**Kick-off: ducted mini quadcopter**

Our customer, a consumer toy brand, wants a small ducted quadcopter for beginners who fly in living rooms. It will sell 300,000 a year at the cheap end of the shelf, so cost decides between any two answers that both work. A contract toy moulder will make and assemble it.

**What it must do**
- Belong to the 65 mm class, measured diagonally between rotor axes, and fit the gift box: 95 x 95 x 35 mm at most.
- Weigh no more than 25 g ready to fly.
- Fly for 5 minutes on a charge and answer the brand's four-channel 2.4 GHz handset at 30 m.
- Keep its blades out of reach of anything that meets it from the side. A rotor caught in a curtain must stop by itself.
- Let a beginner tell nose from tail in the air, also in a dim room.

**What it must bear**
- Dry indoor use.
- A finger pressing on its top with 10 N as it stands on a table.
- A fall of 1 m onto a hard floor, after which it must still fly.

**What it must fit**
- The brand's USB charging lead, which charges a single 3.7 V lithium cell through a keyed two-pin PH connector of 2.0 mm pitch.
- The user changes the battery without tools.
- The brand's repair desk replaces worn drives and has no soldering iron.

**The maker's limits**
- The final assembly line doesn't solder.
- Moving slides in a mould cost money and upkeep. Use one only where a feature can't be had without it.

The designer's answer:

## What 65 mm and 25 g leave us

A 65 mm diagonal puts the rotors on a 46 mm square. Duct lips 36.6 mm across make the craft 82.6 mm wide and leave 9.4 mm between neighbouring lips for the body, lamps and canopy fixings.

I aim for 22 g, so each rotor carries 5.5 gf in hover. The load cases are:

- **Finger press:** 10 N on one corner of the nose, 4.3 mm off the centre line, puts 10 x 27.3 / 46 = 6 N on the nearer front foot.
- **Fall:** 0.022 kg x 9.81 x 1 m = 0.22 J.
- **Flight:** about 0.25 mN m a rotor in hover and 0.5 at full power, both estimates to be tested.

## Four choices that set the layout

| Choice | Taken | Rejected, and why |
|---|---|---|
| Airframe | One frame with ducts, motor sockets and battery cage | Circuit board as chassis with four separate ducts: four pieces to fix instead of one, and every fall loads the solder joints |
| Drive | Propeller directly on the motor shaft | Gears: a wheel, pinion and second shaft at each corner, to gain torque that the motor already has |
| Battery | Below the board, slid in from behind | Above the board: the canopy would have to come off for each change |
| Motor leads | Keyed plugs | Soldered leads: fewer pieces, but neither the line nor the repair desk can solder |

## Rotors, and what turns them

The motor is a bought 615 brushed coreless type, 6 mm across and 15 mm long. Brushless motors would last longer but need four three-phase controllers, too dear here.

At 14,000 rpm/V the torque constant is 60 / (2π x 14,000) = 0.68 mN m/A. At its rated 0.8 A that gives 0.55 mN m before friction, against 0.5 needed. The margin is thin, but only at full throttle. If friction takes it and the motor draws over 0.8 A, the propeller's pitch must come down. Two bronze bushes inside the motor carry the 0.8 mm shaft.

I expect about 10 gf a rotor at full throttle: 40 gf for 22 g, to be tested.

The four-blade propellers are 30.9 mm across. Their blades thin from 0.7 mm at the root to 0.5 mm at the tip, and the tips clear the duct by at least 0.8 mm. The hub grips the shaft with three short ribs, and the floor of its bore stops it 0.4 mm above the can.

## Feet that hold the motors

Each motor stands in a socket that is also a landing foot. Two lands of 5.9 mm bore grip the 6 mm can. Full torque asks for only 0.5 mN m / 3 mm = 0.17 N of friction. The propeller should pull off at about 20 N and the can at about 25 N, so a propeller change should leave the motor seated. Both figures need testing, also on aged frames, as PP creeps and its grip fades.

The leads turn in a well under the can, above a 0.7 mm sole, so they clear a flat floor. A 1.6 mm hole in the sole lets a pin push out a worn motor.

Three struts join socket to duct. The narrow ones are 1.9 mm wide and 1.8 mm deep over a 12 mm span, plus a haunch, 2.7 mm deep at the socket, that the sums leave out. One newton on a foot, shared by three struts held at both ends, gives 2 N mm on 1.03 mm³, about 2 MPa. With PP yielding near 30 MPa, a foot bears about 15 N. At 1.3 mm deep it would bear only 8 N, less than the 11 N that a flat fall of 1 m puts on it even when it stops in 5 mm. The extra depth adds about 0.15 g.

## A battery that slides under the ducts

The pack is 27.5 x 17.3 x 7.3 mm and holds 150 mAh. Two straps guide it with 0.6 mm of play across. A springy tongue with a 0.5 mm barb holds it from behind, and a foam pad under the board presses it down.

On its way in and out it passes under the rear ducts, with 0.6 mm above its taped end. Swelling by 8% takes 0.56 mm of that, so a pack that swells further will rub and may jam. The cell's maker has to state its swelling, and the cage must drop if that is more. Behind the straps, 6 mm of its flanks stand free for finger and thumb.

## Canopy and lamps

The canopy pushes on from above: two side tabs snap over pegs on the frame, and four thin legs stand on its end bridges. Two blue lamps shine out between the front legs and red ones mark the tail. Grey front and black rear propellers do the same by day.

## Pieces and how they are made

At 300,000 a year every plastic piece earns a mould.

| Piece | Material | Process | What it asks of the shape |
|---|---|---|---|
| Frame | PP | Injection moulding, no slides | 0.7° draft; ribs rise to the lips where they meet the ducts, so the flare leaves no undercut |
| Canopy | ABS | Injection moulding, two slides | 1 mm wall; the slides pierce the tabs |
| Propellers, 2 + 2 | PA6 | Injection moulding | One mould for each hand, run in grey and black |
| Flight board | FR4, 0.8 mm | Etched, routed, reflowed | Hollow edges round the ducts |
| Battery pad | Foam | Die cutting | One flat profile |

Motors, battery, connectors and four 1.4 x 4 mm screws are bought.

## Wires and current

Each motor's leads run along the duct's wide strut, held up by a hook, to a plug that hangs below the board beside the cage. The plug is rated 1 A for a 0.8 A motor.

The power lead lies in a groove of the rear rib, pinched by the board, to take pulls off the solder. The antenna is a wire of about 30 mm, a quarter wave at 2.4 GHz.

A shunt lets the controller read the whole current and stop the motors within 0.1 s of a jam. There is no switch: pulling the battery plug cuts everything.

## Assembly and repair

1. Solder the connectors, power lead and antenna to the board beforehand, and stick on the pad.
2. Pass each motor's plug down its socket and out through a window, then press in the motor.
3. Feed the power socket through the frame, lay the board on its two dowels and drive four screws.
4. Plug in the motors from below and hook in their leads.
5. Press on the propellers, then the canopy.
6. Lift the power socket astern, slide in the battery and plug it in.

To change a motor, take out the battery, pull the propeller, unplug the lead and push out the can. Hold the socket itself for the pull and the push: they take about 20 and 25 N, and its struts bear about 15.

## Check against the brief

| Target | Verdict |
|---|---|
| 65 mm class | Met: 65.1 mm |
| 95 x 95 x 35 mm | Met: 83 x 83 x 29 mm |
| 25 g | To be weighed: 22 g is an estimate |
| 5 minutes | To be tested: hover at an estimated 1.5 A uses 125 of 150 mAh, but flying at an average 6.5 W uses 0.54 of 0.555 Wh. That leaves 2% for sag and ageing, so a larger cell or a lower draw has to be worked out |
| 30 m range | To be tested, once the brand has given its handset's radio protocol |
| Blades guarded from the side | Met: tips turn 18.4 to 20 mm above the floor, behind a wall from 13.9 to 21.5 mm |
| Caught rotor stops | To be tested |
| Nose and tail told apart | Provided for by lamps and colours; to be tested in flight |
| 10 N finger press | To be tested: the struts see about 12 MPa at 6 N a foot, but the canopy's skin is unproven |
| 1 m fall | Missed by the sum, and still to be tested: at 15 N a foot a flat landing needs at least 0.22 J / (4 x 15 N) = 3.7 mm to stop, and the struts give only about 0.6 mm |
| Dry indoor use | Met: it needs no seals, and its plastics suit room temperature |
| Charging lead | Not shown: single cell and PH plug match, but the brand has to state the lead's polarity and current |
| Battery change without tools | Met: about 4 N frees the sprung catch |
| No soldering in assembly or repair | Met |
| Slides | Not shown: two, both in the canopy mould; the moulder has to say whether its tabs can catch without them |
| Low cost | Not costed |

The weak spots are these:

- A flat fall may leave the struts bent. With 15 N on a foot each strut carries 5 N and gives 5 N x (12 mm)³ / (12 x 1,400 MPa x 0.92 mm⁴) = 0.6 mm at most, of at least 3.7 mm needed. Still deeper struts would give less, so softer feet have to be worked out and drop-tested before release. The box leaves 6 mm of height for them. That is enough for feet that yield at a steady 15 N, but plain springs, whose force climbs from nothing, need twice the travel, 7.3 mm. The hole in each sole must stay open. Falls on a duct's rim or the canopy are still to be worked out.
- The ducts are open above and below, so a finger can still reach the blades there. The brief asks for guarding only from the side, and grilles would take thrust and flying time that the craft can hardly spare; the box and the instructions must warn users to keep fingers, hair and eyes clear of turning rotors. A toy safety assessment has to show whether that is enough; if not, the ducts need grilles.
- The battery plug is rated 2 A, while full throttle draws 3.2 A. The controller allows more than 2 A for only 5 s at a time. It then holds the current under 2 A until its mean square since the burst began is back at 4 A², at some cost in climb. In hover at 1.5 A that takes 5 s x (3.2² - 2²) / (2² - 1.5²) = 18 s; a temperature test of the plug has to show whether that is enough; if not, the limit must be 2 A throughout.
- All four motor plugs are alike, so only the lead colours keep a motor out of the wrong corner. The board must be marked with them, and the line must check each rotor's sense.

The model below doesn't have the softer feet yet.

design.py (build123d, millimetres) builds the pieces and their assembly, and ends with product, the parts list, where each made piece names the folder of its shop programs. Its other words: bodies: what moves as one, the first standing still; joins: how the copies of a body hold; joints: a tree, each at 0 in the pose drawn; cables: drawn only; order: each copy with the way it comes from, and how far; show: about six seconds of the product at work; yearly: how many are made in a year; spec: the ratings, loads, sizes and flows of such a product; turn: leaves its place by turning; aside: pushed off its place meanwhile; drives: what moves each axis; balances: it walks, flies, swims or balances. Part 1 of 2:

FILE: design.py
"""Ducted mini quadcopter of the 65 mm class. x points to the nose, y to the left, z up from the floor."""
import collections
import functools
import math

from build123d import *


DRAFT = 0.7
ON_FLOOR = (Align.CENTER, Align.CENTER, Align.MIN)

# Rotor square: the place of each rotor, its sense from above (1 anticlockwise) and the angle of its first blade
PITCH = 46
ARM = PITCH / 2
ROTORS = {"front left": (ARM, ARM, -1, 67), "front right": (ARM, -ARM, 1, 60),
          "rear right": (-ARM, -ARM, -1, 79), "rear left": (-ARM, ARM, 1, 57)}

# Ducts
DUCT_Z, FLARE_Z, LIP_Z, RIM_Z = 13.9, 18.8, 21.1, 21.5
DUCT_R, THROAT_R, DUCT_WALL, LIP_R, LIP_W = 16.1, 16.3, 0.8, 18.3, 0.8

# Struts, at their angles in the front left duct
STRUT_ANGLES, WIDE_ANGLE = (90, -30), -150
STRUT_W, WIDE_W, STRUT_H = 1.9, 2.6, 1.8
ROOT_L, ROOT_FLARE = 1.6, 0.6
HAUNCH_L, HAUNCH_H = 6.5, 1  # each strut deepens toward the socket, where a landing bends it most
STRUT_RIB_W, STRUT_RIB_H = 1.6, 0.9
GUSSET_R, GUSSET_H, BOSS_R = 1.5, 3, 0.9
CLIP_AT, CLIP_L, CLIP_W, LUG = 7.5, 5, 3.2, 0.8
CLIP_SLOT_L, CLIP_SLOT_W, HOOK_L, HOOK_T, HOOK_GAP = 2.4, 1.2, 1.8, 0.7, 0.7
CLIP_SLOT_Y = -(WIDE_W + CLIP_SLOT_W) / 2

# Motor sockets, which are also the feet
SOCKET_BORE, LAND_L, SEAT_RELIEF = 5.9, 3.5, 0.06  # two lands, 0.1 tight on the 6 mm can of a 615 motor
SOCKET_R, COLLAR_R, FOOT_R = 3.95, 4.1, 2.8
FOOT_H, FOOT_CHAMFER, COLLAR_Z, SOCKET_Z, LEAD_IN = 2.5, 0.9, 12.2, 16.9, 0.3
WINDOW_W, WINDOW_Z, NOTCH_W = 3.6, 10, 2
SOLE_T, WELL_R, PUSH_HOLE_D = 0.7, 2, 1.6  # the leads turn in a well over the sole, however the can is turned

# Middle of the frame
RIB_Z, RISER_FOOT_R, RISER_R, RIB_ROOT_R = 18.3, 19.1, 18.4, 1.2
RAIL_T, BRIDGE_T, CROSS_T, STAY_T, CROSS_Z = 1.4, 1.8, 1.5, 1.1, 14.5
END_BRIDGE_X, BACKING_T = 24.8, 0.7  # each duct is backed between rail and side bridge, where its wide strut lands
TAIL_BRIDGE_Z = 15.1  # the power lead passes between this bridge and the pack as that slides in over its barb
PEG_D, PEG_Y, PEG_Z = 1.6, 21.8, 17.3
PEG_RAMP_L, PEG_RAMP_R, PEG_LAND = 1.8, 3, 0.3  # the peg's top curves down to its tip and cams the canopy's tab outward, steepest where that is stiffest
CORBEL_Y, CORBEL_W, CORBEL_H = 20.15, 1.2, 1.1  # a corbel carries each peg out into the guide of the canopy's tab
POST_AT, REAR_POST_AT, POST_D, PILOT_D = 18, 17, 3.2, 1.1  # the power socket passes between the rear post and the tail bridge
POSTS = [(POST_AT, 0), (0, POST_AT), (-REAR_POST_AT, 0), (0, -POST_AT)]
WINDOW_X = -(REAR_POST_AT + POST_D / 2 + END_BRIDGE_X - CROSS_T / 2) / 2
DOWEL_X, DOWEL_D, DOWEL_H, DOWEL_HOLE_D = 2.6, 1.2, 1.6, 1.4  # both stand ahead of the side posts, so the board fits one way only
DOWELS = [(DOWEL_X, POST_AT), (DOWEL_X, -POST_AT)]

# Battery pack: a 701726 cell, its protection board behind it, and tape over both
CELL_L, CELL_W, CELL_H, CELL_R, CELL_EDGE_R, TAPE_L, TAPE_T = 26, 17, 7, 2, 0.8, 8, 0.15
TERRACE_L, TERRACE_T, CELL_TAB_L, CELL_TAB_W, GUARD_W, GUARD_H, GUARD_T = 3, 0.4, 1.35, 3, 13, 4.5, 0.8
PACK_L, PACK_H = CELL_L + CELL_TAB_L + TAPE_T, CELL_H + 2 * TAPE_T

# Battery cage: the pack has 0.6 of play across, and room to swell by 8% where it passes under the ducts
CAGE_W, CAGE_Z, CAGE_WALL, FLOOR_T, CAGE_R = 20, 5.1, 0.9, 0.9, 1.3
FLOOR_Z = CAGE_Z + FLOOR_T
STRAP_XS, STRAP_L, MOUTH_L, MOUTH_FLARE = (-4, 8), 5, 0.7, 0.45  # the pack's flanks stand free behind the straps, to be pinched
STOP_X, STOP_Z = 14.8, 10.2
PACK_END_X, CELL_AT = STOP_X - PACK_L, (STOP_X - CELL_L / 2, 0, FLOOR_Z + PACK_H / 2)
KEEL_W, CATCH_H, CATCH_LAND, CATCH_PLAY, CATCH_IN, CATCH_OUT = 5, 0.5, 0.6, 0.2, 30, 35  # the last two are its ramps' angles
PAD_X, PAD_L, PAD_W, PAD_H, PAD_R, PAD_RISE, PAD_SLOPE = 0.5, 8, 8, 6.7, 0.5, 2.2, 30  # foam, which the cell squeezes by a fifth

# Flight board
BOARD_Z, BOARD_T, BOARD_NOSE_X, BOARD_TAIL_X, BOARD_W = 18.5, 0.8, 23.6, -22.5, 39.6
BOARD_HOLLOW_R, BOARD_CORNER_R, BOARD_HOLE_D = 19.4, 1, 1.7
HEADER_X, HEADER_Y, HEADER_HOLE_D = 2.9, 12.9, 0.5  # a socket for each motor hangs under the board, beside the cage
POWER_PADS, POWER_PAD_D = [(-14, 4.2), (-14, 2.5)], 0.8  # plus, minus
POWER_LANES, GROOVE_W, GROOVE_H = (3.9, 2.7), 2.4, 1.1  # a groove in the rear rib guides the power lead and pinches it by 0.1
ANTENNA_PAD, ANTENNA_PAD_D = (13.7, 3.9), 0.6
SCREW_D, SCREW_L, SCREW_HEAD_D, SCREW_HEAD_H = 1.4, 4, 2.7, 1.15

# Coreless motor 615; heights from the underside of its end cap
CAN_D, CAN_L, CAN_WALL, CAN_END = 6, 15, 0.3, 0.4
SHAFT_D, SHAFT_Z, SHAFT_OUT = 0.8, 0.6, 4.6
TUBE_D, TUBE_NECK_D, TUBE_BORE, TUBE_Z = 1.9, 2.2, 1.5, 4.1
MAGNET_D, MAGNET_L, BUSH_L, BUSH_PLAY = 4.2, 8.7, 1.4, 0.03
COIL_D, COIL_BORE, COIL_Z, COIL_L = 5.1, 4.4, 2.9, 11.2
BARREL_D, BARREL_Z, DISC_Z, DISC_T, END_FLOAT = 1.4, 1.1, 3.1, 0.6, 0.1
CAP_H, CAP_POST, BRUSH_X, BRUSH_Z = 1, 0.8, 1.8, 1.4
BRUSH_L, BRUSH_W, BRUSH_T = 2.2, 0.7, 0.08

# Propellers; heights from the underside of the hub
HUB_GAP = 0.4
HUB_Z = FOOT_H + CAN_L + HUB_GAP
HUB_D, HUB_H, DOME_H, HUB_WALL = 7, 6.2, 2.5, 0.8
CROWN_D, CROWN_HOLE_D, CROWN_HOLE_L = 1.5, 0.75, 1.2
HUB_BOSS_D, HUB_BORE, HUB_BORE_L = 2.4, 0.85, SHAFT_OUT - HUB_GAP  # the bore's floor stops the hub clear of the motor
HUB_RIBS, HUB_GRIP_D, HUB_GRIP_L = 3, 0.72, 0.8  # flat ribs, 0.08 tight on the motor's 0.8 mm shaft, and so short that the hub lets go before the socket does
BLADES, TIP_R = 4, 0.7
TRAILING_Y, CAMBER, EDGE_T = -1.6, 0.05, 0.22
# Blade stations: radius, y of the leading edge, z of the leading edge, z of the trailing edge, thickness.
# The blade's middle keeps the least wall that nylon fills, and only its edges and tip run thinner
BLADE_ROWS = [(2, 1.9, 3.4, 0.3, 0.7), (4.5, 3, 3.4, 0.25, 0.7), (7.5, 3.6, 3.3, 0.25, 0.65), (11.5, 3, 2.7, 0.3, 0.6), (15.4, 1.6, 1.9, 0.6, 0.5)]
# The aerofoil: places along the chord from the trailing edge, and how much of its swell over the edges it has there
AEROFOIL = [(0, 0), (0.1, 0.6), (0.25, 0.95), (0.5, 1), (0.75, 1), (0.92, 0.7), (1, 0)]

# Canopy
SHELL = 1  # thick enough for ABS to fill
CANOPY_HOLLOW_R, HOLLOW_EDGE_R, TAB_Y, TAB_Z, TAB_R, TAB_HOLE_D = 18.7, 0.3, 21, 15.7, 0.5, 1.8
TAB_BEVEL, GUIDE_W, GUIDE_DEPTH = 0.45, 2.2, 0.3  # inside each tab a bevelled guide lands on the peg's ramp and leads it to the hole
TAB_HOLE_Z = PEG_Z + (TAB_HOLE_D - PEG_D) / 2  # the hole's lower edge bears on the peg
NOSE_X, TAIL_X, WING_Z, PANEL_DEPTH = 25.9, -29.3, 23.4, 0.5
PANEL_Z = WING_Z - PANEL_DEPTH
# Left half of the plan, before the ducts hollow it
CANOPY_PLAN = [(NOSE_X, 0), (25.6, 1.8), (24.4, 4.8), (10, TAB_Y), (-10, TAB_Y), (-25.2, 4.8), (-27, 2.4), (TAIL_X + 0.3, 2.2), (TAIL_X, 0)]
# Deck stations: x, z of the ridge, shoulder (y, z), crease (y, z)
DECK_ROWS = [(-31, 24.5, (2.2, 24.2), (7, 22.2)), (-27, 25.2, (2.2, 24.9), (7, PANEL_Z)), (-8, 25.7, (3.6, 25.3), (8, PANEL_Z)),
             (2, 25.9, (4.2, 25.6), (9.4, PANEL_Z)), (9, 25.7, (4.4, 25.3), (9.6, PANEL_Z)), (10.4, 25.3, (4.2, 24.8), (9.6, 22.8)),
             (16.5, 24.9, (2.6, 24.4), (8.6, 22)), (21.5, 24.1, (2.2, 23.6), (8, 21.2)), (27, 22.6, (2, 22.2), (7.6, 20.2))]
# Spine and cockpit stations: x, z of the ridge, crown edge (y, z), foot (y, z)
SPINE_ROWS = [(TAIL_X - 1, 26.5, (1, 26.3), (3.6, 23)), (-14.5, 27.6, (1.4, 27.3), (6, 23)), (1.5, 28.7, (1.8, 28.3), (7, 23))]
COCKPIT_ROWS = [(-3, 27.6, (1.8, 27.2), (6.6, 23)), (3, 28.2, (2.4, 27.7), (7.8, 23)), (8, 28, (2.8, 27.4), (8.2, 23)),
                (12.5, 26.9, (2.5, 26.3), (7, 23)), (15.5, 25.8, (1.8, 25.4), (5.2, 23)), (17.5, 24.9, (1.3, 24.6), (3.6, 23))]
# Left halves of their plans, where they step up from the deck
SPINE_PLAN = [(0.8, 1.6), (-0.8, 4.3), (-8, 3.9), (TAIL_X - 0.5, 2.1)]
COCKPIT_PLAN = [(-2.5, 4.4), (4, 5.1), (8.5, 5.1), (13, 3.7), (16.3, 1.6)]
COCKPIT_X = 16.7
COCKPIT_FLANK = [(1, 2, 27.6), (6.5, 2.4, 27.5), (6.5, 5, 25.3)]  # three points of its flat side
# Raised facets: plan, and three points of the top face
PLATE = [(4, 5.2), (2.1, 8.9), (-7.6, 7.8), (-10.4, 5.3), (-7.5, 4.1)], [(4, 5.2, 26.2), (2.1, 8.9, 24), (-10.4, 5.3, 25)]
FIN = [(2.2, 2), (-0.6, 4.5), (-7.6, 4.3), (0.4, 1.6)], [(2.2, 2, 28.4), (-0.6, 4.5, 26.3), (-8.2, 4.3, 25.7)]
PANEL_EDGE = [(-7, 19.3), (-2, 17.5), (2, 15.4), (3.5, 12.8), (2.6, 10), (0, 8), (-1.5, 7)]
PANEL_BEVEL = 0.7
DIMPLES, DIMPLE_R, DIMPLE_DEPTH, PIP_R = [(5.2, 28.1), (-14.6, 27.5)], 1.2, 0.3, 0.35
VENT_X, VENT_PITCH, VENT_W, VENT_HALF, VENT_SWEEP, VENT_DEPTH, VENTS = 19.6, 1.15, 0.65, 1.8, 1.3, 0.4, 4
GUTTER_W = 0.4
CHEEK_X, CHEEK_Z = 20, 20.6
REST_X, REST_Y, REST_W = 24.4, 3.3, 1  # four legs stand on the end bridges, and the lamps shine out between them

# Connectors. Socket: width, thickness, length, wall, depth; pins: pitch, width, length, offset, gap of the contacts; plug: width, length, flange; key
Series = collections.namedtuple("Series", "w h length wall depth pitch pin_w pin_l pin_y gap plug_w plug_l flange key_w")
PH = Series(5.9, 4.5, 6, 0.55, 4.85, 2, 0.5, 3.4, 0, 0.46, 5.8, 6.85, 0.8, 1)  # PH 2.0, for the battery
PICO = Series(4.25, 3.2, 4.2, 0.45, 2.5, 1.25, 0.32, 2, 0.45, 0.29, 4.25, 3.95, 0.8, 1)  # PicoBlade 1.25, for the motors
HEADER_TAIL_L = 2.3
JACK_AT = (-23.6, 2.5, 7.4)
JACK_LIFT = (-11, 2.5, 9)  # astern and up, out of the pack's way

# Wires
MOTOR_WIRE, POWER_WIRE, ANTENNA_WIRE = 0.5, 1.2, 0.5
SAG = 1.7  # of the motors' leads, under their plugs
# Plus and minus, as (place, direction): the battery's lead loops under the right rear duct, the board's hangs under the tail
CELL_LEAD_YS, CELL_LEAD_WAY = (-5.4, -3.6), (-0.5, -0.7, -0.4)
CELL_LOOPS = [[((-15.4, -10.1, 8.6), (-0.7, -0.6, -0.1)), ((-22.1, -10.2, 8), (-0.7, 0.4, -0.3))],
              [((-15, -7.2, 8.2), (-0.4, -0.7, -0.1)), ((-20, -9.2, 7.7), (-0.9, 0.3, -0.1))]]
BOARD_LOOPS = [[((-22.3, 4.8, 16.1), (-0.7, 0, -0.7)), ((-23.7, 5.7, 13.3), (-0.1, 0.5, -0.8))],
               [((-21.6, 4.1, 15.3), (-0.3, 0.6, -0.8)), ((-21.9, 5.8, 13.1), (-0.1, 0.5, -0.9))]]


def below(z):
    """A sketch plane at height z that extrudes downward."""
    return Plane((0, 0, z), x_dir=(1, 0, 0), z_dir=(0, 0, -1))


def lean(height):
    """How far a drafted face leans over that height."""
    return height * math.tan(math.radians(DRAFT))


def turned(*profile):
    """A section of (radius, z) points, to be revolved about z."""
    with BuildSketch(Plane.XZ) as section:
        Polygon(*profile, align=None)
    return section.sketch


def ring(outer_d, inner_d, z0, z1):
    return turned((inner_d / 2, z0), (outer_d / 2, z0), (outer_d / 2, z1), (inner_d / 2, z1))


def duct_section(filled=False):
    """The duct's wall with its flared lip; filled: the air inside it, out to the middle of the wall."""
    throat, mouth = THROAT_R, LIP_R - LIP_W
    with BuildSketch(Plane.XZ) as section:
        with BuildLine():
            if filled:
                half = DUCT_WALL / 2
                Polyline((0, DUCT_Z), (DUCT_R + half, DUCT_Z), (throat + half, FLARE_Z + 0.7), (mouth + half, RIM_Z - 0.2), (0, RIM_Z - 0.2), close=True)
            else:
                inside = Line((DUCT_R, DUCT_Z), (throat, FLARE_Z))
                TangentArc(inside @ 1, (mouth, RIM_Z), tangent=inside % 1)
                Polyline((mouth, RIM_Z), (LIP_R - 0.1, RIM_Z), (LIP_R, RIM_Z - 0.1), (LIP_R, LIP_Z - 0.1))
                outside = Line((DUCT_R + DUCT_WALL, DUCT_Z), (throat + DUCT_WALL, FLARE_Z))
                TangentArc(outside @ 1, (LIP_R, LIP_Z - 0.1), tangent=outside % 1)
                Line(inside @ 0, outside @ 0)
        make_face()
    return section.sketch


def seat_section(z):
    """A bore with a land from z upward; above the land it stands clear of the can. Under the can lie the well and the hole to push it out."""
    land, clear = SOCKET_BORE / 2, SOCKET_BORE / 2 + SEAT_RELIEF
    top = clear + lean(SOCKET_Z - z - LAND_L)
    under = [(FOOT_R, FOOT_H), (FOOT_R, z)] if z > FOOT_H else []
    well = [(0, 0), (PUSH_HOLE_D / 2, 0), (PUSH_HOLE_D / 2, SOLE_T), (WELL_R, SOLE_T), (WELL_R + lean(FOOT_H - SOLE_T), FOOT_H)]
    return turned(*well, *under, (land, z), (land + lean(LAND_L), z + LAND_L), (clear, z + LAND_L + LEAD_IN), (top, SOCKET_Z - LEAD_IN),
                  (top + LEAD_IN, SOCKET_Z), (0, SOCKET_Z))


@functools.cache
def socket_bore():
    """The can is gripped low down by the two legs, and over the two windows by the collar. A notch leads from the well into the window toward +x."""
    with BuildPart() as strip:
        with BuildSketch():
            Rectangle(3 * COLLAR_R, WINDOW_W)
        extrude(amount=RIM_Z, taper=DRAFT)
    with BuildPart() as over_windows:
        revolve(seat_section(WINDOW_Z), axis=Axis.Z)
        add(strip.part, mode=Mode.INTERSECT)
    with BuildPart() as bore:
        revolve(seat_section(FOOT_H), axis=Axis.Z)
        add(strip.part, mode=Mode.SUBTRACT)
        add(over_windows.part)
        with BuildSketch(Plane.XY.offset(SOLE_T)):
            Circle(FOOT_R)
            Rectangle(SOCKET_R, NOTCH_W, align=(Align.MIN, Align.CENTER), mode=Mode.INTERSECT)
        extrude(amount=FOOT_H - SOLE_T)
    return bore.part


@functools.cache
def motor_socket():
    """Socket and foot, with a window on each side; the motor's plug goes down the bore and out through one."""
    with BuildPart() as windows:
        with BuildSketch():
            Rectangle(3 * COLLAR_R, WINDOW_W + 2 * lean(WINDOW_Z))
        extrude(amount=WINDOW_Z, taper=DRAFT)
        Cylinder(FOOT_R, 2 * WINDOW_Z, mode=Mode.SUBTRACT)
    with BuildPart() as socket:
        foot_r, step_r = SOCKET_R - lean(COLLAR_Z), COLLAR_R - lean(2)
        revolve(turned((0, 0), (foot_r - FOOT_CHAMFER, 0), (foot_r, FOOT_CHAMFER), (SOCKET_R, COLLAR_Z), (step_r, COLLAR_Z),
                       (COLLAR_R, DUCT_Z), (step_r, SOCKET_Z), (0, SOCKET_Z)), axis=Axis.Z)
        add(socket_bore(), mode=Mode.SUBTRACT)
        add(windows.part, mode=Mode.SUBTRACT)
    return socket.part


@functools.cache
def strut(wide):
    """A strut along +x with its gusset at the duct; the wide one has a rib and the clip for the motor's leads."""
    start, end, half = COLLAR_R - 0.6, DUCT_R + 0.3, (WIDE_W if wide else STRUT_W) / 2
    with BuildPart() as part:
        with BuildSketch(Plane.XY.offset(DUCT_Z)):
            edge = [(start, half + ROOT_FLARE), (start + ROOT_L, half), (end, half)]
            Polygon(*[(x, -y) for x, y in edge], *edge[::-1], align=None)
            if wide:
                with Locations((CLIP_AT, -CLIP_W / 2)):
                    Rectangle(CLIP_L, CLIP_W)
                with Locations((CLIP_AT, CLIP_SLOT_Y)):
                    Rectangle(CLIP_SLOT_L, CLIP_SLOT_W, mode=Mode.SUBTRACT)
        extrude(amount=STRUT_H)
        with BuildSketch(Plane.XZ):
            top = DUCT_Z + STRUT_H
            Polygon((start, top), (start + HAUNCH_L, top), (start, top + HAUNCH_H), align=None)
        extrude(amount=STRUT_W / 2, both=True)
        with Locations((DUCT_R if wide else end + 0.1, 0, DUCT_Z)):
            Cone(GUSSET_R, BOSS_R if wide else 0.1, GUSSET_H, align=ON_FLOOR)
        if wide:
            with Locations(((start + end) / 2, 0, DUCT_Z + STRUT_H + STRUT_RIB_H / 2)):
                Box(end - start, STRUT_RIB_W, STRUT_RIB_H)
            with BuildSketch(Plane.YZ.offset(CLIP_AT)):
                seat, heel, toe = DUCT_Z - HOOK_GAP, CLIP_SLOT_Y - CLIP_SLOT_W / 2, CLIP_SLOT_Y + CLIP_SLOT_W / 2 - 0.1
                Polygon((-CLIP_W, DUCT_Z), (-CLIP_W, seat - HOOK_T), (toe, seat - HOOK_T), (toe, seat), (heel, seat), (heel, DUCT_Z), align=None)
            extrude(amount=HOOK_L / 2, both=True)
            with Locations((CLIP_AT + (CLIP_L - LUG) / 2, HOOK_T / 2 - CLIP_W, DUCT_Z - HOOK_GAP / 2)):
                Box(LUG, HOOK_T, HOOK_GAP)
        Cylinder(DUCT_R + DUCT_WALL - 0.2, 2 * RIM_Z, mode=Mode.INTERSECT)
    return part.part


@functools.cache
def duct():
    """The front left duct with its struts and socket, about its rotor axis."""
    with BuildPart() as part:
        revolve(duct_section(), axis=Axis.Z)
        for angle in STRUT_ANGLES:
            add(strut(False), rotation=(0, 0, angle))
        add(strut(True), rotation=(0, 0, WIDE_ANGLE))
        add(motor_socket(), rotation=(0, 0, WIDE_ANGLE))
    return part.part


def bay_section(x, flare):
    """The inside of a battery strap, widened by flare at the walls and the floor."""
    top = CAGE_W / 2 - CAGE_WALL + flare
    low = top - lean(RIB_Z - FLOOR_Z + flare)
    with BuildSketch(Plane.YZ.offset(x)) as section:
        Polygon((-low, FLOOR_Z - flare), (low, FLOOR_Z - flare), (top, RIB_Z), (-top, RIB_Z), align=None)
        fillet(section.vertices().group_by(Axis.Y)[0], CAGE_R - CAGE_WALL + flare)
    return section.sketch


@functools.cache
def strap_room(x):
    """The room inside the battery strap at x, with a lead-in at its rear edge."""
    rear = x - STRAP_L / 2
    with BuildPart() as room:
        loft([bay_section(rear - 0.25, MOUTH_FLARE), bay_section(rear + 0.1, MOUTH_FLARE), bay_section(rear + MOUTH_L, 0),
              bay_section(rear + STRAP_L + 0.25, 0)], ruled=True)
    return room.part


@functools.cache
def keel():
    """Carries the pack from strap to strap, and runs on as a springy tongue whose broad barb rises behind the pack."""
    foot = PACK_END_X - CATCH_PLAY
    crest = foot - CATCH_H / math.tan(math.radians(CATCH_OUT))
    end = crest - CATCH_LAND - CATCH_H / math.tan(math.radians(CATCH_IN))
    with BuildPart() as part:
        with BuildSketch(Plane.XZ):
            Polygon((STRAP_XS[1], FLOOR_Z), (foot, FLOOR_Z), (crest, FLOOR_Z + CATCH_H), (crest - CATCH_LAND, FLOOR_Z + CATCH_H), (end, FLOOR_Z),
                    (end, CAGE_Z), (STRAP_XS[1], CAGE_Z), align=None)
        extrude(amount=KEEL_W / 2, both=True)
    return part.part


def rib_plan(at, length, width):
    """A rib in plan at the height of the lips, its roots rounded into the ducts."""
    with BuildSketch(Plane.XY.offset(LIP_Z + 0.1)) as plan:
        with Locations(at):
            Rectangle(length, width)
        with GridLocations(PITCH, PITCH, 2, 2):
            Circle(DUCT_R + DUCT_WALL - 0.1)
        fillet(plan.edges().filter_by(GeomType.LINE).vertices(), RIB_ROOT_R)
        with Locations(at):
            Rectangle(length + 3 * RIB_ROOT_R, width + 3 * RIB_ROOT_R, mode=Mode.INTERSECT)
    return plan.sketch


def peg_ramp(side):
    """What lies over the ramp of the peg on that side."""
    tip = PEG_Z - PEG_D / 2 + PEG_LAND
    with BuildPart() as ramp:
        with BuildSketch(Plane.YZ):
            with BuildLine():
                nose = RadiusArc((side * (PEG_Y - PEG_RAMP_L), RIB_Z), (side * PEG_Y, tip), side * PEG_RAMP_R)
                Polyline(nose @ 1, (side * (PEG_Y + 1), tip), (side * (PEG_Y + 1), RIB_Z), nose @ 0)
            make_face()
        extrude(amount=PEG_D, both=True)
    return ramp.part


def peg_corbel(side):
    """Under the root of the peg on that side; its foot slopes back into the post."""
    root, knee = POST_AT + BRIDGE_T / 2, PEG_Z - CORBEL_H
    with BuildPart() as corbel:
        with BuildSketch(Plane.YZ):
            Polygon((side * root, PEG_Z), (side * CORBEL_Y, PEG_Z), (side * CORBEL_Y, knee), (side * root, knee - (CORBEL_Y - root)), align=None)
        extrude(amount=CORBEL_W / 2, both=True)
    return corbel.part


def lead_groove():
    """Across the rear rib: it keeps the power lead off the post, and its pull off the solder."""
    with BuildPart() as groove:
        with BuildSketch(Plane.YZ.offset(-REAR_POST_AT)):
            with Locations((sum(POWER_LANES) / 2, BOARD_Z - GROOVE_H)):
                Trapezoid(GROOVE_W + 2 * LEAD_IN, GROOVE_H, 75, rotation=180, align=(Align.CENTER, Align.MAX))
        extrude(amount=CROSS_T, both=True)
    return groove.part


@functools.cache
def centre():
    """Ribs, bridges, board posts, pegs and battery cage between the ducts."""
    rail_y = CAGE_W / 2 - CAGE_WALL + MOUTH_FLARE + RAIL_T / 2
    ribs = [((0, side * rail_y), 28, RAIL_T, DUCT_Z) for side in (1, -1)]
    ribs += [((0, side * POST_AT), 16, BRIDGE_T, DUCT_Z) for side in (1, -1)]
    ribs += [((x, 0), CROSS_T, 16, CROSS_Z) for x in (POST_AT, -REAR_POST_AT)]
    ribs += [((x, 0), CROSS_T, 14, foot) for x, foot in ((END_BRIDGE_X, CROSS_Z), (-END_BRIDGE_X, TAIL_BRIDGE_Z))]
    webs = [((0, side * (rail_y + POST_AT) / 2), STAY_T, POST_AT - rail_y, DUCT_Z) for side in (1, -1)]
    webs += [((STOP_X + STAY_T / 2 - lean(9), 0), STAY_T, CELL_W, STOP_Z), (((STOP_X + POST_AT) / 2, 0), POST_AT - STOP_X - 1, STAY_T, CROSS_Z)]
    # Each rib rises to the lip where it meets a duct, so that the flare leaves no undercut
    with BuildPart() as headroom:
        with Locations((0, 0, RIB_Z)):
            Box(2 * PITCH, 2 * PITCH, RIM_Z - RIB_Z, align=ON_FLOOR)
            with GridLocations(PITCH, PITCH, 2, 2):
                Cone(RISER_FOOT_R, RISER_R, RIM_Z - RIB_Z, align=ON_FLOOR, mode=Mode.SUBTRACT)
    with BuildPart() as air:
        revolve(duct_section(filled=True), axis=Axis.Z)
    with BuildPart() as backing:
        outer, height = DUCT_R + DUCT_WALL + BACKING_T, LIP_Z - 0.3 - DUCT_Z
        with Locations((ARM, ARM, DUCT_Z)):
            Cone(outer, outer + 2 * lean(height), height, align=ON_FLOOR)
        with Locations((0, rail_y)):
            Box(ARM, POST_AT - rail_y, RIM_Z, align=Align.MIN, mode=Mode.INTERSECT)
        mirror(about=Plane.XZ)
        mirror(about=Plane.YZ)
    with BuildPart() as part:
        # Battery straps
        with BuildSketch(below(RIB_Z)):
            with Locations(*[(x, 0) for x in STRAP_XS]):
                Rectangle(STRAP_L, CAGE_W)
        extrude(amount=RIB_Z - CAGE_Z, taper=DRAFT)
        fillet(part.edges().group_by(Axis.Z)[0].filter_by(Axis.X), CAGE_R)
        add([strap_room(x) for x in STRAP_XS], mode=Mode.SUBTRACT)
        add(keel())
        for at, length, width, foot in ribs:
            extrude(-rib_plan(at, length, width).face(), amount=LIP_Z + 0.1 - foot, taper=DRAFT)
        for (x, y), length, width, foot in webs:
            with BuildSketch(below(LIP_Z + 0.1)):
                with Locations((x, -y)):
                    Rectangle(length, width)
            extrude(amount=LIP_Z + 0.1 - foot, taper=DRAFT)
        add(headroom.part, mode=Mode.SUBTRACT)
        add(backing.part)
        add(lead_groove(), mode=Mode.SUBTRACT)
        # Canopy pegs
        for side in (1, -1):
            with BuildSketch(Plane((0, side * POST_AT, PEG_Z), z_dir=(0, side, 0))):
                Circle(PEG_D / 2)
            extrude(amount=PEG_Y - POST_AT)
            add(peg_ramp(side), mode=Mode.SUBTRACT)
            add(peg_corbel(side))
        # Board posts and dowels
        for x, y in POSTS:
            with Locations((x, y, BOARD_Z)):
                height = BOARD_Z - (DUCT_Z if y else CROSS_Z)
                Cone(POST_D / 2 - lean(height), POST_D / 2, height, align=(Align.CENTER, Align.CENTER, Align.MAX))
        with BuildSketch(below(BOARD_Z)):
            with Locations(*POSTS):
                Circle(PILOT_D / 2 + lean(2))
        extrude(amount=BOARD_Z - DUCT_Z, taper=DRAFT, mode=Mode.SUBTRACT)
        with Locations(*[(x, y, BOARD_Z - LEAD_IN / 2) for x, y in POSTS]):
            Cone(PILOT_D / 2, SCREW_D / 2, LEAD_IN, mode=Mode.SUBTRACT)
        with Locations(*[(x, y, RIB_Z) for x, y in DOWELS]):
            Cone(DOWEL_D / 2, DOWEL_D / 2 - lean(DOWEL_H), DOWEL_H, align=ON_FLOOR)
        chamfer(part.edges().filter_by_position(Axis.Z, RIB_Z + DOWEL_H - 0.01, RIB_Z + DOWEL_H + 0.01).filter_by(lambda e: e.is_closed), LEAD_IN)
        with GridLocations(PITCH, PITCH, 2, 2):
            add(air.part, mode=Mode.SUBTRACT)
    return part.part


@functools.cache
def make_frame():
    with BuildPart() as frame:
        with Locations((ARM, ARM)):
            add(duct())
        mirror(about=Plane.XZ)
        mirror(about=Plane.YZ)
        add(centre())
    return frame.part


def camber_line(row, t):
    """The point of a blade's middle line at t, from 0 at the trailing edge to 1 at the leading edge."""
    _, lead_y, lead_z, trail_z, _ = row
    chord = math.hypot(lead_y - TRAILING_Y, lead_z - trail_z)
    return TRAILING_Y + t * (lead_y - TRAILING_Y), trail_z + t * (lead_z - trail_z) + 4 * CAMBER * chord * t * (1 - t)


def blade_section(row):
    """A cambered plate that tapers to a thin edge in front and behind."""
    radius, lead_y, lead_z, trail_z, thickness = row
    steep = math.hypot(1, (lead_z - trail_z) / (lead_y - TRAILING_Y))
    halves = [(t, (EDGE_T + swell * (thickness - EDGE_T)) / 2 * steep) for t, swell in AEROFOIL]
    with BuildSketch(Plane.YZ.offset(radius)) as section:
        with BuildLine():
            back = Spline(*[Vector(*camber_line(row, t)) + Vector(0, half) for t, half in halves])
            face = Spline(*[Vector(*camber_line(row, t)) - Vector(0, half) for t, half in halves])
            Line(back @ 0, face @ 0)
            Line(back @ 1, face @ 1)
        make_face()
    return section.sketch


@functools.cache
def make_propeller_ccw():
    with BuildPart() as blade:
        loft([blade_section(row) for row in BLADE_ROWS])
        tip, lead_y = BLADE_ROWS[-1][:2]
        for y, side in ((lead_y + 0.1, 1), (TRAILING_Y, -1)):  # the tip's corners are rounded off
            with BuildSketch():
                with BuildLine():
                    corner = RadiusArc((tip + 0.05, y - side * TIP_R), (tip - TIP_R, y + side * 0.15), -side * 1.5 * TIP_R)
                    Polyline(corner @ 1, (tip - TIP_R, y + side), (tip + 1, y + side), corner @ 0)
                make_face()
            extrude(amount=HUB_H, dir=(0, 0, 1), mode=Mode.SUBTRACT)
    # The bore guides the shaft to the ribs, which it crushes into the room between them, so that the boss is hardly stretched
    guide, ribs_z = HUB_BORE / 2, HUB_BORE_L - HUB_GRIP_L
    with BuildPart() as ribs:
        revolve(turned((HUB_GRIP_D / 4, ribs_z + LEAD_IN), (HUB_BORE, ribs_z - 3 * LEAD_IN), (HUB_BORE, HUB_BORE_L), (HUB_GRIP_D / 4, HUB_BORE_L)), axis=Axis.Z)
        with BuildSketch():
            RegularPolygon(HUB_GRIP_D / 2, HUB_RIBS, major_radius=False)
        extrude(amount=HUB_H, mode=Mode.SUBTRACT)
    with BuildPart() as propeller:
        with BuildSketch(Plane.XZ):
            with BuildLine():
                side = Polyline((0, HUB_H), (0, 0), (HUB_D / 2, 0), (HUB_D / 2, HUB_H - DOME_H))
                TangentArc(side @ 1, (CROWN_D / 2, HUB_H), tangent=(0, 1))
                Line((CROWN_D / 2, HUB_H), side @ 0)
            make_face()
        revolve(axis=Axis.Z)
        with PolarLocations(0, BLADES):
            add(blade.part)
        # The hub is cored from below, round the boss that grips the shaft
        with BuildSketch(Plane.XZ):
            inner, outer, high = HUB_BOSS_D / 2, HUB_D / 2 - HUB_WALL, HUB_H - DOME_H
            with BuildLine():
                Polyline((inner + lean(HUB_H), HUB_H - 0.9), (inner, 0), (outer, 0), (outer - lean(high), high))
                TangentArc((outer - lean(high), high), (inner + lean(HUB_H), HUB_H - 0.9), tangent=(-lean(1), 1))
            make_face()
        revolve(axis=Axis.Z, mode=Mode.SUBTRACT)
        revolve(turned((0, 0), (guide + LEAD_IN, 0), (guide, LEAD_IN), (guide, HUB_BORE_L), (0, HUB_BORE_L)), axis=Axis.Z, mode=Mode.SUBTRACT)
        add(ribs.part)
        with Locations((0, 0, HUB_H)):
            Hole(CROWN_HOLE_D / 2, CROWN_HOLE_L)
    return propeller.part


@functools.cache
def make_propeller_cw():
    with BuildPart() as propeller:
        add(make_propeller_ccw())
        mirror(about=Plane.XZ, mode=Mode.REPLACE)
    return propeller.part


def roof(x, ridge, corners, ease, wall, foot, crease=False):
    """A section across the canopy: from the ridge out through the corners, each eased over that share of its sides, and down to foot.
    crease: the ridge stays sharp."""
    half = [Vector(y - 0.45 * wall, z - wall) for y, z in corners]
    line = [Vector(-p.X, p.Y) for p in half[::-1]] + [Vector(0, ridge - wall)] + half
    with BuildSketch(Plane.YZ.offset(x)) as section:
        with BuildLine():
            start = line[0]
            for before, corner, after in zip(line, line[1:], line[2:]):
                reach = (ease / 5 if crease and not corner.X else ease) * min((before - corner).length, (after - corner).length)
                enter, leave = (corner + (p - corner).normalized() * reach for p in (before, after))
                Line(start, enter)
                Bezier(enter, corner, leave)
                start = leave
            Polyline(start, line[-1], (line[-1].X, foot), (line[0].X, foot), line[0])
        make_face()
    return section.sketch


@functools.cache
def deck(wall, foot):
    """Nose, wings and tail deck as one wide roof."""
    with BuildPart() as part:
        loft([roof(x, ridge, [shoulder, crease, (TAB_Y + 2, crease[1])], 0.25, wall, foot, True) for x, ridge, shoulder, crease in DECK_ROWS], ruled=True)
    return part.part


def through(points):
    """The plane through three points, facing up."""
    a, b, c = (Vector(p) for p in points)
    normal = (b - a).cross(c - a)
    return Plane(a, z_dir=normal * normal.Z)


def facet(plan, top, wall):
    """A raised flat facet on the canopy's left side."""
    with BuildPart() as part:
        with BuildSketch(Plane.XY.offset(PANEL_Z - 2)):
            Polygon(*plan, align=None)
            offset(amount=0.15 - wall, kind=Kind.INTERSECTION)
        extrude(amount=8, dir=(0, 0, 1), taper=0 if wall else 2)
        split(bisect_by=through(top).offset(-wall), keep=Keep.BOTTOM)
    return part.part


def wing_frame(z, spread):
    """Plan of the band that runs round the sunken panel of the left wing."""
    with BuildSketch(Plane.XY.offset(z)) as plan:
        with BuildLine():
            edge = Spline(*[(x - spread, y - spread * (y - PANEL_EDGE[3][1]) / 6) for x, y in PANEL_EDGE])
            Polyline(edge @ 1, (11, PANEL_EDGE[-1][1]), (11, TAB_Y + 1), (PANEL_EDGE[0][0], TAB_Y + 1), edge @ 0)
        make_face()
    return plan.sketch


def cockpit_plan(z, spread):
    """Plan of the cockpit: two curved sides and a blunt nose."""
    half = [(x + spread * (x > COCKPIT_X - 1), y + spread * (1 - 0.5 * (x > COCKPIT_X - 1))) for x, y in COCKPIT_PLAN]
    with BuildSketch(Plane.XY.offset(z)) as plan:
        with BuildLine():
            left = Spline(*half)
            right = Spline(*[(x, -y) for x, y in half])
            ThreePointArc(left @ 1, (COCKPIT_X + spread, 0), right @ 1)
            Line(left @ 0, right @ 0)
        make_face()
    return plan.sketch


@functools.cache
def canopy_form(wall):
    """The canopy's outer form, not yet trimmed; with a wall, the form of its inside."""
    with BuildPart() as side:
        loft([wing_frame(PANEL_Z - PANEL_DEPTH - wall, 2 * PANEL_BEVEL), wing_frame(WING_Z - wall, 0)])
        add(facet(*PLATE, wall))
        if not wall:
            add(facet(*FIN, wall))
    with BuildPart() as spine:
        loft([roof(x, ridge, [crown, base], 0.25, wall, PANEL_Z - 2) for x, ridge, crown, base in SPINE_ROWS])
        with BuildSketch(Plane.XY.offset(PANEL_Z - 3)):
            half = [(max(x, TAIL_X + wall + 0.1) if wall else x, y + lean(5) - wall * 0.9) for x, y in SPINE_PLAN]
            Polygon(*half, *[(x, -y) for x, y in half[::-1]], align=None)
        extrude(amount=10, taper=DRAFT, mode=Mode.INTERSECT)
    with BuildPart() as cockpit:
        loft([roof(x, ridge, [crown, base], 0.45, wall, PANEL_Z - 2.2) for x, ridge, crown, base in COCKPIT_ROWS])
        loft([cockpit_plan(PANEL_Z - 3, lean(5) - wall * 0.9), cockpit_plan(PANEL_Z + 7, -lean(5) - wall * 0.9)], mode=Mode.INTERSECT)
        for way in (1, -1):
            split(bisect_by=through([(x, way * y, z) for x, y, z in COCKPIT_FLANK]).offset(-0.8 * wall), keep=Keep.BOTTOM)
    with BuildPart() as form:
        add(deck(wall, TAB_Z - wall))
        add(spine.part)
        add(cockpit.part)
        add(side.part)
        mirror(side.part, about=Plane.XZ)
    return form.part


def chevrons():
    """The vents on the nose, in plan, between two gutters that run out at its tip."""
    with BuildSketch(Plane.XY.offset(TAB_Z)) as plan:
        with Locations(*[(VENT_X + k * VENT_PITCH, 0) for k in range(VENTS)]):
            Polygon((0, 0), (VENT_SWEEP, -VENT_HALF), (VENT_SWEEP + VENT_W, -VENT_HALF), (VENT_W, 0),
                    (VENT_SWEEP + VENT_W, VENT_HALF), (VENT_SWEEP, VENT_HALF), align=None)
        with Locations(*[(VENT_X + VENT_SWEEP, side * (VENT_HALF + GUTTER_W / 2 - 0.1)) for side in (1, -1)]):
            Rectangle(NOSE_X - VENT_X, GUTTER_W, align=(Align.MIN, Align.CENTER))
    return plan.sketch


def along_hollow(edge):
    """Whether an edge runs along the top of the canopy's rim beside a duct."""
    points = [edge @ t for t in (0, 0.5, 1)]
    return all(abs(math.hypot(abs(p.X) - ARM, abs(p.Y) - ARM) - CANOPY_HOLLOW_R) < 0.1 and p.Z > RIM_Z for p in points)


@functools.cache
def canopy_skin():
    """The outside, trimmed round the ducts, with vents and dimples."""
    with BuildPart() as vents:
        extrude(chevrons(), amount=12)
        add(deck(VENT_DEPTH, TAB_Z - 1), mode=Mode.SUBTRACT)
    with BuildPart() as outline:
        with BuildSketch(Plane.XY.offset(TAB_Z)):
            Polygon(*[(x, -y) for x, y in CANOPY_PLAN[-2:0:-1]], *CANOPY_PLAN, align=None)
        extrude(amount=15, taper=DRAFT)
        with GridLocations(PITCH, PITCH, 2, 2):
            with Locations((0, 0, TAB_Z)):
                Cone(CANOPY_HOLLOW_R - lean(7), CANOPY_HOLLOW_R + lean(8), 15, align=ON_FLOOR, mode=Mode.SUBTRACT)
    with BuildPart() as skin:
        add(canopy_form(0))
        add(outline.part, mode=Mode.INTERSECT)
        fillet([e for e in skin.edges().filter_by(Axis.X) if abs(e.center().Y) > TAB_Y - 0.5 and e.center().Z > PANEL_Z], TAB_R)
        fillet(skin.edges().filter_by(along_hollow), HOLLOW_EDGE_R)
        add(vents.part, mode=Mode.SUBTRACT)
        with Locations(*[(x, 0, z + DIMPLE_R - DIMPLE_DEPTH) for x, z in DIMPLES]):
            Sphere(DIMPLE_R, rotation=(90, 0, 0), mode=Mode.SUBTRACT)
        with Locations(*[(x, 0, z - DIMPLE_DEPTH - PIP_R / 3) for x, z in DIMPLES]):
            Sphere(PIP_R, rotation=(90, 0, 0))
    return skin.part


def between_tabs(depth, top):
    """The room between the tabs up to top, reaching depth into each."""
    face = TAB_Y - SHELL + depth
    with BuildSketch(Plane.YZ) as section:
        half = [(face + TAB_BEVEL, TAB_Z - SHELL), (face + TAB_BEVEL, TAB_Z), (face, TAB_Z + TAB_BEVEL), (face - lean(top - TAB_Z), top)]
        Polygon(*half, *[(-y, z) for y, z in half[::-1]], align=None)
    return section.sketch


@functools.cache
def canopy_room():
    """The inside: between the tabs, less the nose's cheeks and the legs that stand on the frame's end bridges."""
    with BuildPart() as cheeks:
        with Locations((ARM, ARM, CHEEK_Z), (ARM, -ARM, CHEEK_Z)):
            Cone(CANOPY_HOLLOW_R + SHELL, CANOPY_HOLLOW_R + SHELL + lean(5), 5, align=ON_FLOOR)
        with BuildSketch(Plane.XZ):
            Polygon((CHEEK_X, CHEEK_Z), (PITCH, CHEEK_Z), (PITCH, CHEEK_Z + 5), (CHEEK_X - 3, CHEEK_Z + 5), align=None)
        extrude(amount=ARM, both=True, mode=Mode.INTERSECT)
    with BuildPart() as backing:  # keeps the wall whole under the vents
        with Locations((NOSE_X, 0, RIB_Z)):
            Box(2 * (NOSE_X - VENT_X) + SHELL, 2 * REST_Y, 10, align=ON_FLOOR)
        add(deck(SHELL + VENT_DEPTH - 0.1, TAB_Z - 1), mode=Mode.SUBTRACT)
    with BuildPart() as room:
        add(canopy_form(SHELL))
        add(backing.part, mode=Mode.SUBTRACT)
        extrude(between_tabs(0, TAB_Z + 15), amount=PITCH, both=True, mode=Mode.INTERSECT)
        extrude(between_tabs(GUIDE_DEPTH, TAB_HOLE_Z), amount=GUIDE_W / 2, both=True)
        add(cheeks.part, mode=Mode.SUBTRACT)
        with BuildSketch(Plane.XY.offset(RIB_Z)):
            with GridLocations(2 * REST_X, 2 * REST_Y, 2, 2):
                Rectangle(REST_W, REST_W)
        extrude(amount=10, taper=-DRAFT, mode=Mode.SUBTRACT)
    return room.part


@functools.cache
def make_canopy():
    with BuildPart() as canopy:
        add(canopy_skin())
        add(canopy_room(), mode=Mode.SUBTRACT)
        with BuildSketch(Plane.XZ):
            with Locations((0, TAB_HOLE_Z)):
                Circle(TAB_HOLE_D / 2)
        extrude(amount=PEG_Y, both=True, mode=Mode.SUBTRACT)
    return canopy.part


def by_strut(rotor, along, across):
    """A place in plan, measured from a rotor's axis along and across its wide strut."""
    x, y = ROTORS[rotor][:2]
    spot = Vector(along, across).rotate(Axis.Z, WIDE_ANGLE)
    return x + spot.X * x / ARM, y + spot.Y * y / ARM


# Each motor's socket hangs mouth down with its key toward the cage; its pins are plus and minus
HEADERS = {rotor: Location((HEADER_X * x / ARM, HEADER_Y * y / ARM, BOARD_Z), (180, 0, 180 * (y > 0))) for rotor, (x, y, _, _) in ROTORS.items()}
MOTOR_PADS = {rotor: [tuple((place * Pos(way * PICO.pitch / 2, PICO.pin_y)).position)[:2] for way in (1, -1)] for rotor, place in HEADERS.items()}


def board_outline():
    with BuildSketch() as outline:
        with Locations((BOARD_TAIL_X, 0)):
            Rectangle(BOARD_NOSE_X - BOARD_TAIL_X, BOARD_W, align=(Align.MIN, Align.CENTER))
        with GridLocations(PITCH, PITCH, 2, 2):
            Circle(BOARD_HOLLOW_R, mode=Mode.SUBTRACT)
        fillet(outline.vertices(), BOARD_CORNER_R)
    return outline.sketch


def make_flight_board():
    with BuildPart() as board:
        extrude(board_outline(), amount=BOARD_T)
        holes = [(POSTS, BOARD_HOLE_D), (DOWELS, DOWEL_HOLE_D), (sum(MOTOR_PADS.values(), []), HEADER_HOLE_D), (POWER_PADS, POWER_PAD_D),
                 ([ANTENNA_PAD], ANTENNA_PAD_D)]
        for places, d in holes:
            with Locations(*places):
                Hole(d / 2)
    return board.part


def make_board_screw():
    with BuildPart() as screw:
        head, shank = SCREW_HEAD_D / 2, SCREW_D / 2
        revolve(turned((0, -SCREW_L), (0.15, -SCREW_L), (shank, 1.1 - SCREW_L), (shank, 0), (head, 0), (head, 0.65),
                       (head - 0.4, SCREW_HEAD_H), (0, SCREW_HEAD_H)), axis=Axis.Z)
        with BuildSketch(below(SCREW_HEAD_H)):
            Rectangle(1.5, 0.4)
            Rectangle(0.4, 1.5)
        extrude(amount=0.6, mode=Mode.SUBTRACT)
    return screw.part

def make_motor_shell():
    with BuildPart() as shell:
        outer, inner = CAN_D / 2, CAN_D / 2 - CAN_WALL
        revolve(turned((inner, 0), (outer - 0.1, 0), (outer, 0.1), (outer, CAN_L), (TUBE_NECK_D / 2, CAN_L),
                       (TUBE_NECK_D / 2, CAN_L - CAN_END), (inner, CAN_L - CAN_END)), axis=Axis.Z)
        fillet(shell.edges().filter_by(GeomType.CIRCLE).group_by(Axis.Z)[-1].sort_by(SortBy.RADIUS)[-1], CAN_WALL)
    return shell.part


def make_motor_bearing_tube():
    with BuildPart() as tube:
        revolve(ring(TUBE_D, TUBE_BORE, TUBE_Z, CAN_L), axis=Axis.Z)
        revolve(ring(TUBE_NECK_D, TUBE_BORE, TUBE_Z + MAGNET_L, CAN_L), axis=Axis.Z)
    return tube.part


def make_motor_magnet():
    with BuildPart() as magnet:
        revolve(ring(MAGNET_D, TUBE_D, TUBE_Z, TUBE_Z + MAGNET_L), axis=Axis.Z)
    return magnet.part


def make_motor_bush():
    with BuildPart() as bush:
        revolve(ring(TUBE_BORE, SHAFT_D + BUSH_PLAY, 0, BUSH_L), axis=Axis.Z)
    return bush.part


def make_motor_end_cap():
    """With the thrust face for the shaft and a post for each brush."""
    with BuildPart() as cap:
        edge = CAN_D / 2 - CAN_WALL
        revolve(turned((0, 0), (edge, 0), (edge, CAP_H), (BARREL_D / 2, CAP_H), (BARREL_D / 2, SHAFT_Z), (0, SHAFT_Z)), axis=Axis.Z)
        with BuildSketch(Plane.XY.offset(CAP_H)):
            with PolarLocations(0, 2):
                with Locations((BRUSH_X, BARREL_D / 2)):
                    Rectangle(CAP_POST, CAP_POST)
        extrude(amount=BRUSH_Z + BRUSH_W - CAP_H)
    return cap.part


def make_motor_brush():
    with BuildPart() as brush:
        with Locations((BRUSH_X - CAP_POST / 2, BARREL_D / 2, BRUSH_Z)):
            Box(BRUSH_L, BRUSH_T, BRUSH_W, align=(Align.MAX, Align.MIN, Align.MIN))
    return brush.part


def make_motor_shaft():
    with BuildPart() as shaft:
        revolve(ring(SHAFT_D, 0, SHAFT_Z, CAN_L + SHAFT_OUT), axis=Axis.Z)
        chamfer(shaft.edges().filter_by(GeomType.CIRCLE), 0.1)
    return shaft.part


def make_motor_commutator():
    with BuildPart() as commutator:
        revolve(ring(BARREL_D, SHAFT_D, BARREL_Z, TUBE_Z - END_FLOAT), axis=Axis.Z)
        revolve(ring(COIL_BORE, SHAFT_D, DISC_Z, DISC_Z + DISC_T), axis=Axis.Z)
    return commutator.part


def make_motor_winding():
    with BuildPart() as winding:
        revolve(ring(COIL_D, COIL_BORE, COIL_Z, COIL_Z + COIL_L), axis=Axis.Z)
    return winding.part


def cell_section(x, cover):
    with BuildSketch(Plane.YZ.offset(x)) as section:
        RectangleRounded(CELL_W + 2 * cover, CELL_H + 2 * cover, CELL_R + cover)
    return section.sketch


def make_battery_cell():
    """Pouch cell 701726; its two tabs come out of the sealed terrace, which lies flush with the underside, toward -x."""
    with BuildPart() as cell:
        extrude(cell_section(CELL_L / 2, 0), amount=TERRACE_L - CELL_L)
        fillet(cell.faces().sort_by(Axis.X)[-1].edges(), CELL_EDGE_R)
        with BuildSketch(Plane.XY.offset(-CELL_H / 2)):
            with Locations(((TERRACE_L - CELL_L) / 2, 0)):
                Rectangle(TERRACE_L, GUARD_W)
            with Locations(*[(-(CELL_L + CELL_TAB_L) / 2, side * GUARD_W / 4) for side in (1, -1)]):
                Rectangle(CELL_TAB_L, CELL_TAB_W)
        extrude(amount=TERRACE_T)
    return cell.part


def make_battery_protection_board():
    """Stands on the cell's tabs, and carries the leads."""
    with BuildPart() as guard:
        with BuildSketch(Plane.YZ.offset(-CELL_L / 2 - CELL_TAB_L)):
            with Locations((0, TERRACE_T + (GUARD_H - CELL_H) / 2)):
                Rectangle(GUARD_W, GUARD_H)
        extrude(amount=GUARD_T)
    return guard.part


def make_battery_end_wrap():
    """The tape that holds and insulates the protection board."""
    with BuildPart() as wrap:
        extrude(cell_section(CELL_L / 2 - PACK_L, TAPE_T), amount=TAPE_L)
        fillet(wrap.faces().sort_by(Axis.X)[0].edges(), 2 * TAPE_T)
        extrude(cell_section(CELL_L / 2 - PACK_L + TAPE_T, 0), amount=TAPE_L, mode=Mode.SUBTRACT)
    return wrap.part


def make_battery_pad():
    """As cut, not yet squeezed. Stuck under the board by its long edge; the cell slides in along the slope, and is pressed down on the straps."""
    with BuildPart() as pad:
        with BuildSketch() as profile:
            run = PAD_RISE / math.tan(math.radians(PAD_SLOPE))
            Polygon((-PAD_L / 2, 0), (-PAD_L / 2, PAD_RISE - PAD_H), (run - PAD_L / 2, -PAD_H), (PAD_L / 2, -PAD_H), (PAD_L / 2, 0), align=None)
            fillet(profile.vertices(), PAD_R)
        extrude(amount=PAD_W)
    return pad.part


def plug_section(series, z):
    """A plug's nose with its key."""
    with BuildSketch(Plane.XY.offset(z)) as section:
        Rectangle(series.w - 2 * series.wall, series.h - 2 * series.wall)
        with Locations((0, series.wall - series.h / 2)):
            Rectangle(series.key_w, 2 * series.wall)
    return section.sketch


def pins(series, z, width):
    with BuildSketch(Plane.XY.offset(z)) as section:
        with Locations((0, series.pin_y)):
            with GridLocations(series.pitch, 0, 2, 1):
                Rectangle(width, width)
    return section.sketch


def socket_of(series):
    floor = series.length - series.depth
    with BuildPart() as socket:
        with BuildSketch():
            RectangleRounded(series.w, series.h, 0.3)
        extrude(amount=series.length)
        extrude(plug_section(series, floor), amount=series.depth, mode=Mode.SUBTRACT)
        extrude(pins(series, floor, series.pin_w), amount=series.pin_l)
    return socket.part


def plug_of(series):
    with BuildPart() as plug:
        extrude(plug_section(series, 0), amount=series.plug_l)
        with BuildSketch(below(series.plug_l)):
            RectangleRounded(series.plug_w, series.h, 0.3)
        extrude(amount=series.flange)
        extrude(pins(series, 0, series.gap), amount=series.pin_l + 0.3, mode=Mode.SUBTRACT)
    return plug.part


def make_power_socket():
    return socket_of(PH)


def make_battery_plug():
    return plug_of(PH)


def make_motor_header():
    """With its two solder tails, which go through the board."""
    with BuildPart() as header:
        add(socket_of(PICO))
        extrude(pins(PICO, 0, PICO.pin_w), amount=-HEADER_TAIL_L)
    return header.part


def make_motor_plug():
    return plug_of(PICO)


if __name__ == "__main__":
    hub = {name: Location((x, y, HUB_Z), (0, 0, angle)) for name, (x, y, _, angle) in ROTORS.items()}
    motors = [Location((x, y, FOOT_H)) for x, y, _, _ in ROTORS.values()]
    battery = Location(CELL_AT)
    jack = Location(JACK_AT, (90, 0, 0))
    assembly = Compound(children=[
        Location() * make_frame(),  # Frame-1
        Location() * make_canopy(),  # Canopy-1
        hub["front left"] * make_propeller_cw(),  # Front propeller CW-1
        hub["front right"] * make_propeller_ccw(),  # Front propeller CCW-1
        hub["rear right"] * make_propeller_cw(),  # Rear propeller CW-1
        hub["rear left"] * make_propeller_ccw(),  # Rear propeller CCW-1
        *[place * make_motor_shell() for place in motors],  # Motor shell
        *[place * make_motor_bearing_tube() for place in motors],  # Motor bearing tube
        *[place * make_motor_magnet() for place in motors],  # Motor magnet
        *[place * Pos(0, 0, z) * make_motor_bush() for z in (TUBE_Z, CAN_L - BUSH_L) for place in motors],  # Motor bush
        *[place * make_motor_end_cap() for place in motors],  # Motor end cap
        *[place * Rot(0, 0, angle) * make_motor_brush() for angle in (0, 180) for place in motors],  # Motor brush
        *[place * make_motor_shaft() for place in motors],  # Motor shaft
        *[place * make_motor_commutator() for place in motors],  # Motor commutator
        *[place * make_motor_winding() for place in motors],  # Motor winding
        Location((0, 0, BOARD_Z)) * make_flight_board(),  # Flight board-1
        *[place * make_motor_header() for place in HEADERS.values()],  # Motor header
        *[place * Pos(0, 0, PICO.length - PICO.depth) * make_motor_plug() for place in HEADERS.values()],  # Motor plug
        *[Location((x, y, BOARD_Z + BOARD_T)) * make_board_screw() for x, y in POSTS],  # Board screw
        Location((PAD_X, PAD_W / 2, BOARD_Z), (90, 0, 0)) * make_battery_pad(),  # Battery pad-1
        battery * make_battery_cell(),  # Battery cell-1
        battery * make_battery_protection_board(),  # Battery protection board-1
        battery * make_battery_end_wrap(),  # Battery end wrap-1
        jack * make_power_socket(),  # Power socket-1
        jack * Pos(0, 0, PH.length - PH.depth) * make_battery_plug(),  # Battery plug-1
    ])


def wire(d, colour, *stations):
    """A wire on the airframe through (place, direction) stations."""
    return {"d": d, "finish": f"{colour} plastic", "through": [["airframe", list(at), list(Vector(way).normalized())] for at, way in stations]}


def motor_lead(rotor, k):
    """From the end cap through the well and its notch, up beside the socket, over the hook, under the duct and up into the plug; 0 is plus, 1 is minus."""
    x, y, sense, _ = ROTORS[rotor]
    bend, run_z, start = 3.1 * MOTOR_WIRE, DUCT_Z - HOOK_GAP / 2, 1.4
    inner = abs(MOTOR_PADS[rotor][k][0]) < HEADER_X
    side, lane = 0.4 - 0.8 * inner, CLIP_SLOT_Y + 0.28 - 0.56 * inner
    path = [((start, side, FOOT_H), (0, 0, -1)), ((start + bend, side, FOOT_H - bend), (1, 0, 0)), ((start + 2 * bend, side, FOOT_H), (0, 0, 1)),
            ((start + 2 * bend, lane, run_z - bend), (0, 0, 1)), ((start + 3 * bend, lane, run_z), (1, 0, 0)), ((CLIP_AT + CLIP_L, lane, run_z - 0.1), (1, 0, -0.1))]
    stations = [((*by_strut(rotor, u, v), z), Vector(*by_strut(rotor, du, dv), dz) - Vector(x, y)) for (u, v, z), (du, dv, dz) in path]
    plug = Vector(*MOTOR_PADS[rotor][k], BOARD_Z - PICO.length + PICO.depth - PICO.plug_l)
    way = Vector(plug.X - stations[-1][0][0], plug.Y - stations[-1][0][1]).normalized()
    stations += [(plug - way * SAG - Vector(0, 0, SAG), way), (plug, (0, 0, 1))]
    return wire(MOTOR_WIRE, {-1: ("red", "blue"), 1: ("white", "black")}[sense][k], *stations)


def power_leads(k):
    """The board's lead to the socket and the battery's lead to its plug; 0 is plus, 1 is minus.
    The board's lead lies flat under the board, crosses the rear rib in its groove, and drops through the window ahead of the tail bridge."""
    jack_x, jack_y, jack_z = JACK_AT
    pin_x, colour, flat_z = jack_x + (k - 0.5) * PH.pitch, ("red", "black")[k], BOARD_Z - POWER_WIRE / 2
    plug_y = jack_y - (PH.length - PH.depth + PH.plug_l)
    return [wire(POWER_WIRE, colour, ((*POWER_PADS[k], flat_z), (-1, 0, 0)), ((-REAR_POST_AT - CROSS_T / 2, POWER_LANES[k], flat_z), (-1, 0, 0)),
                 *BOARD_LOOPS[k], ((pin_x, jack_y, jack_z), (0, -1, 0))),
            wire(POWER_WIRE, colour, ((PACK_END_X, CELL_LEAD_YS[k], CELL_AT[2]), CELL_LEAD_WAY), *CELL_LOOPS[k], ((pin_x, plug_y, jack_z), (0, 1, 0)))]


# Front left and rear right take the clockwise motors, front right and rear left the anticlockwise ones
MOTOR = ("brushed coreless motor 615, 6 x 15 mm, 0.8 mm shaft, 3.7 V 0.8 A, 14000 rpm/V, "
         "in sets of 2 clockwise (red and blue leads) and 2 anticlockwise (white and black)")
BATTERY = "lithium-polymer battery 701726, 3.7 V 150 mAh 30C, with protection circuit"
STATOR = ["Motor shell", "Motor bearing tube", "Motor magnet", "Motor end cap"]
ROTOR = ["Motor shaft", "Motor commutator", "Motor winding"]
PROPELLERS = dict(zip(ROTORS, ["Front propeller CW-1", "Front propeller CCW-1", "Rear propeller CW-1", "Rear propeller CCW-1"]))
NUMBER = {rotor: n for n, rotor in enumerate(ROTORS, 1)}


def motor_parts(n):
    return [f"{part}-{n}" for part in STATOR + ROTOR] + [f"{part}-{n + k}" for part in ("Motor bush", "Motor brush") for k in (0, len(ROTORS))]


def spin(front_left, front_right, rear_right, rear_left):
    """Turns of each rotor so far, as joint angles."""
    return {rotor: 360 * turns * ROTORS[rotor][2] for rotor, turns in zip(ROTORS, (front_left, front_right, rear_right, rear_left))}


product = {
    "name": "Ducted mini quadcopter",
    "yearly": 300000,
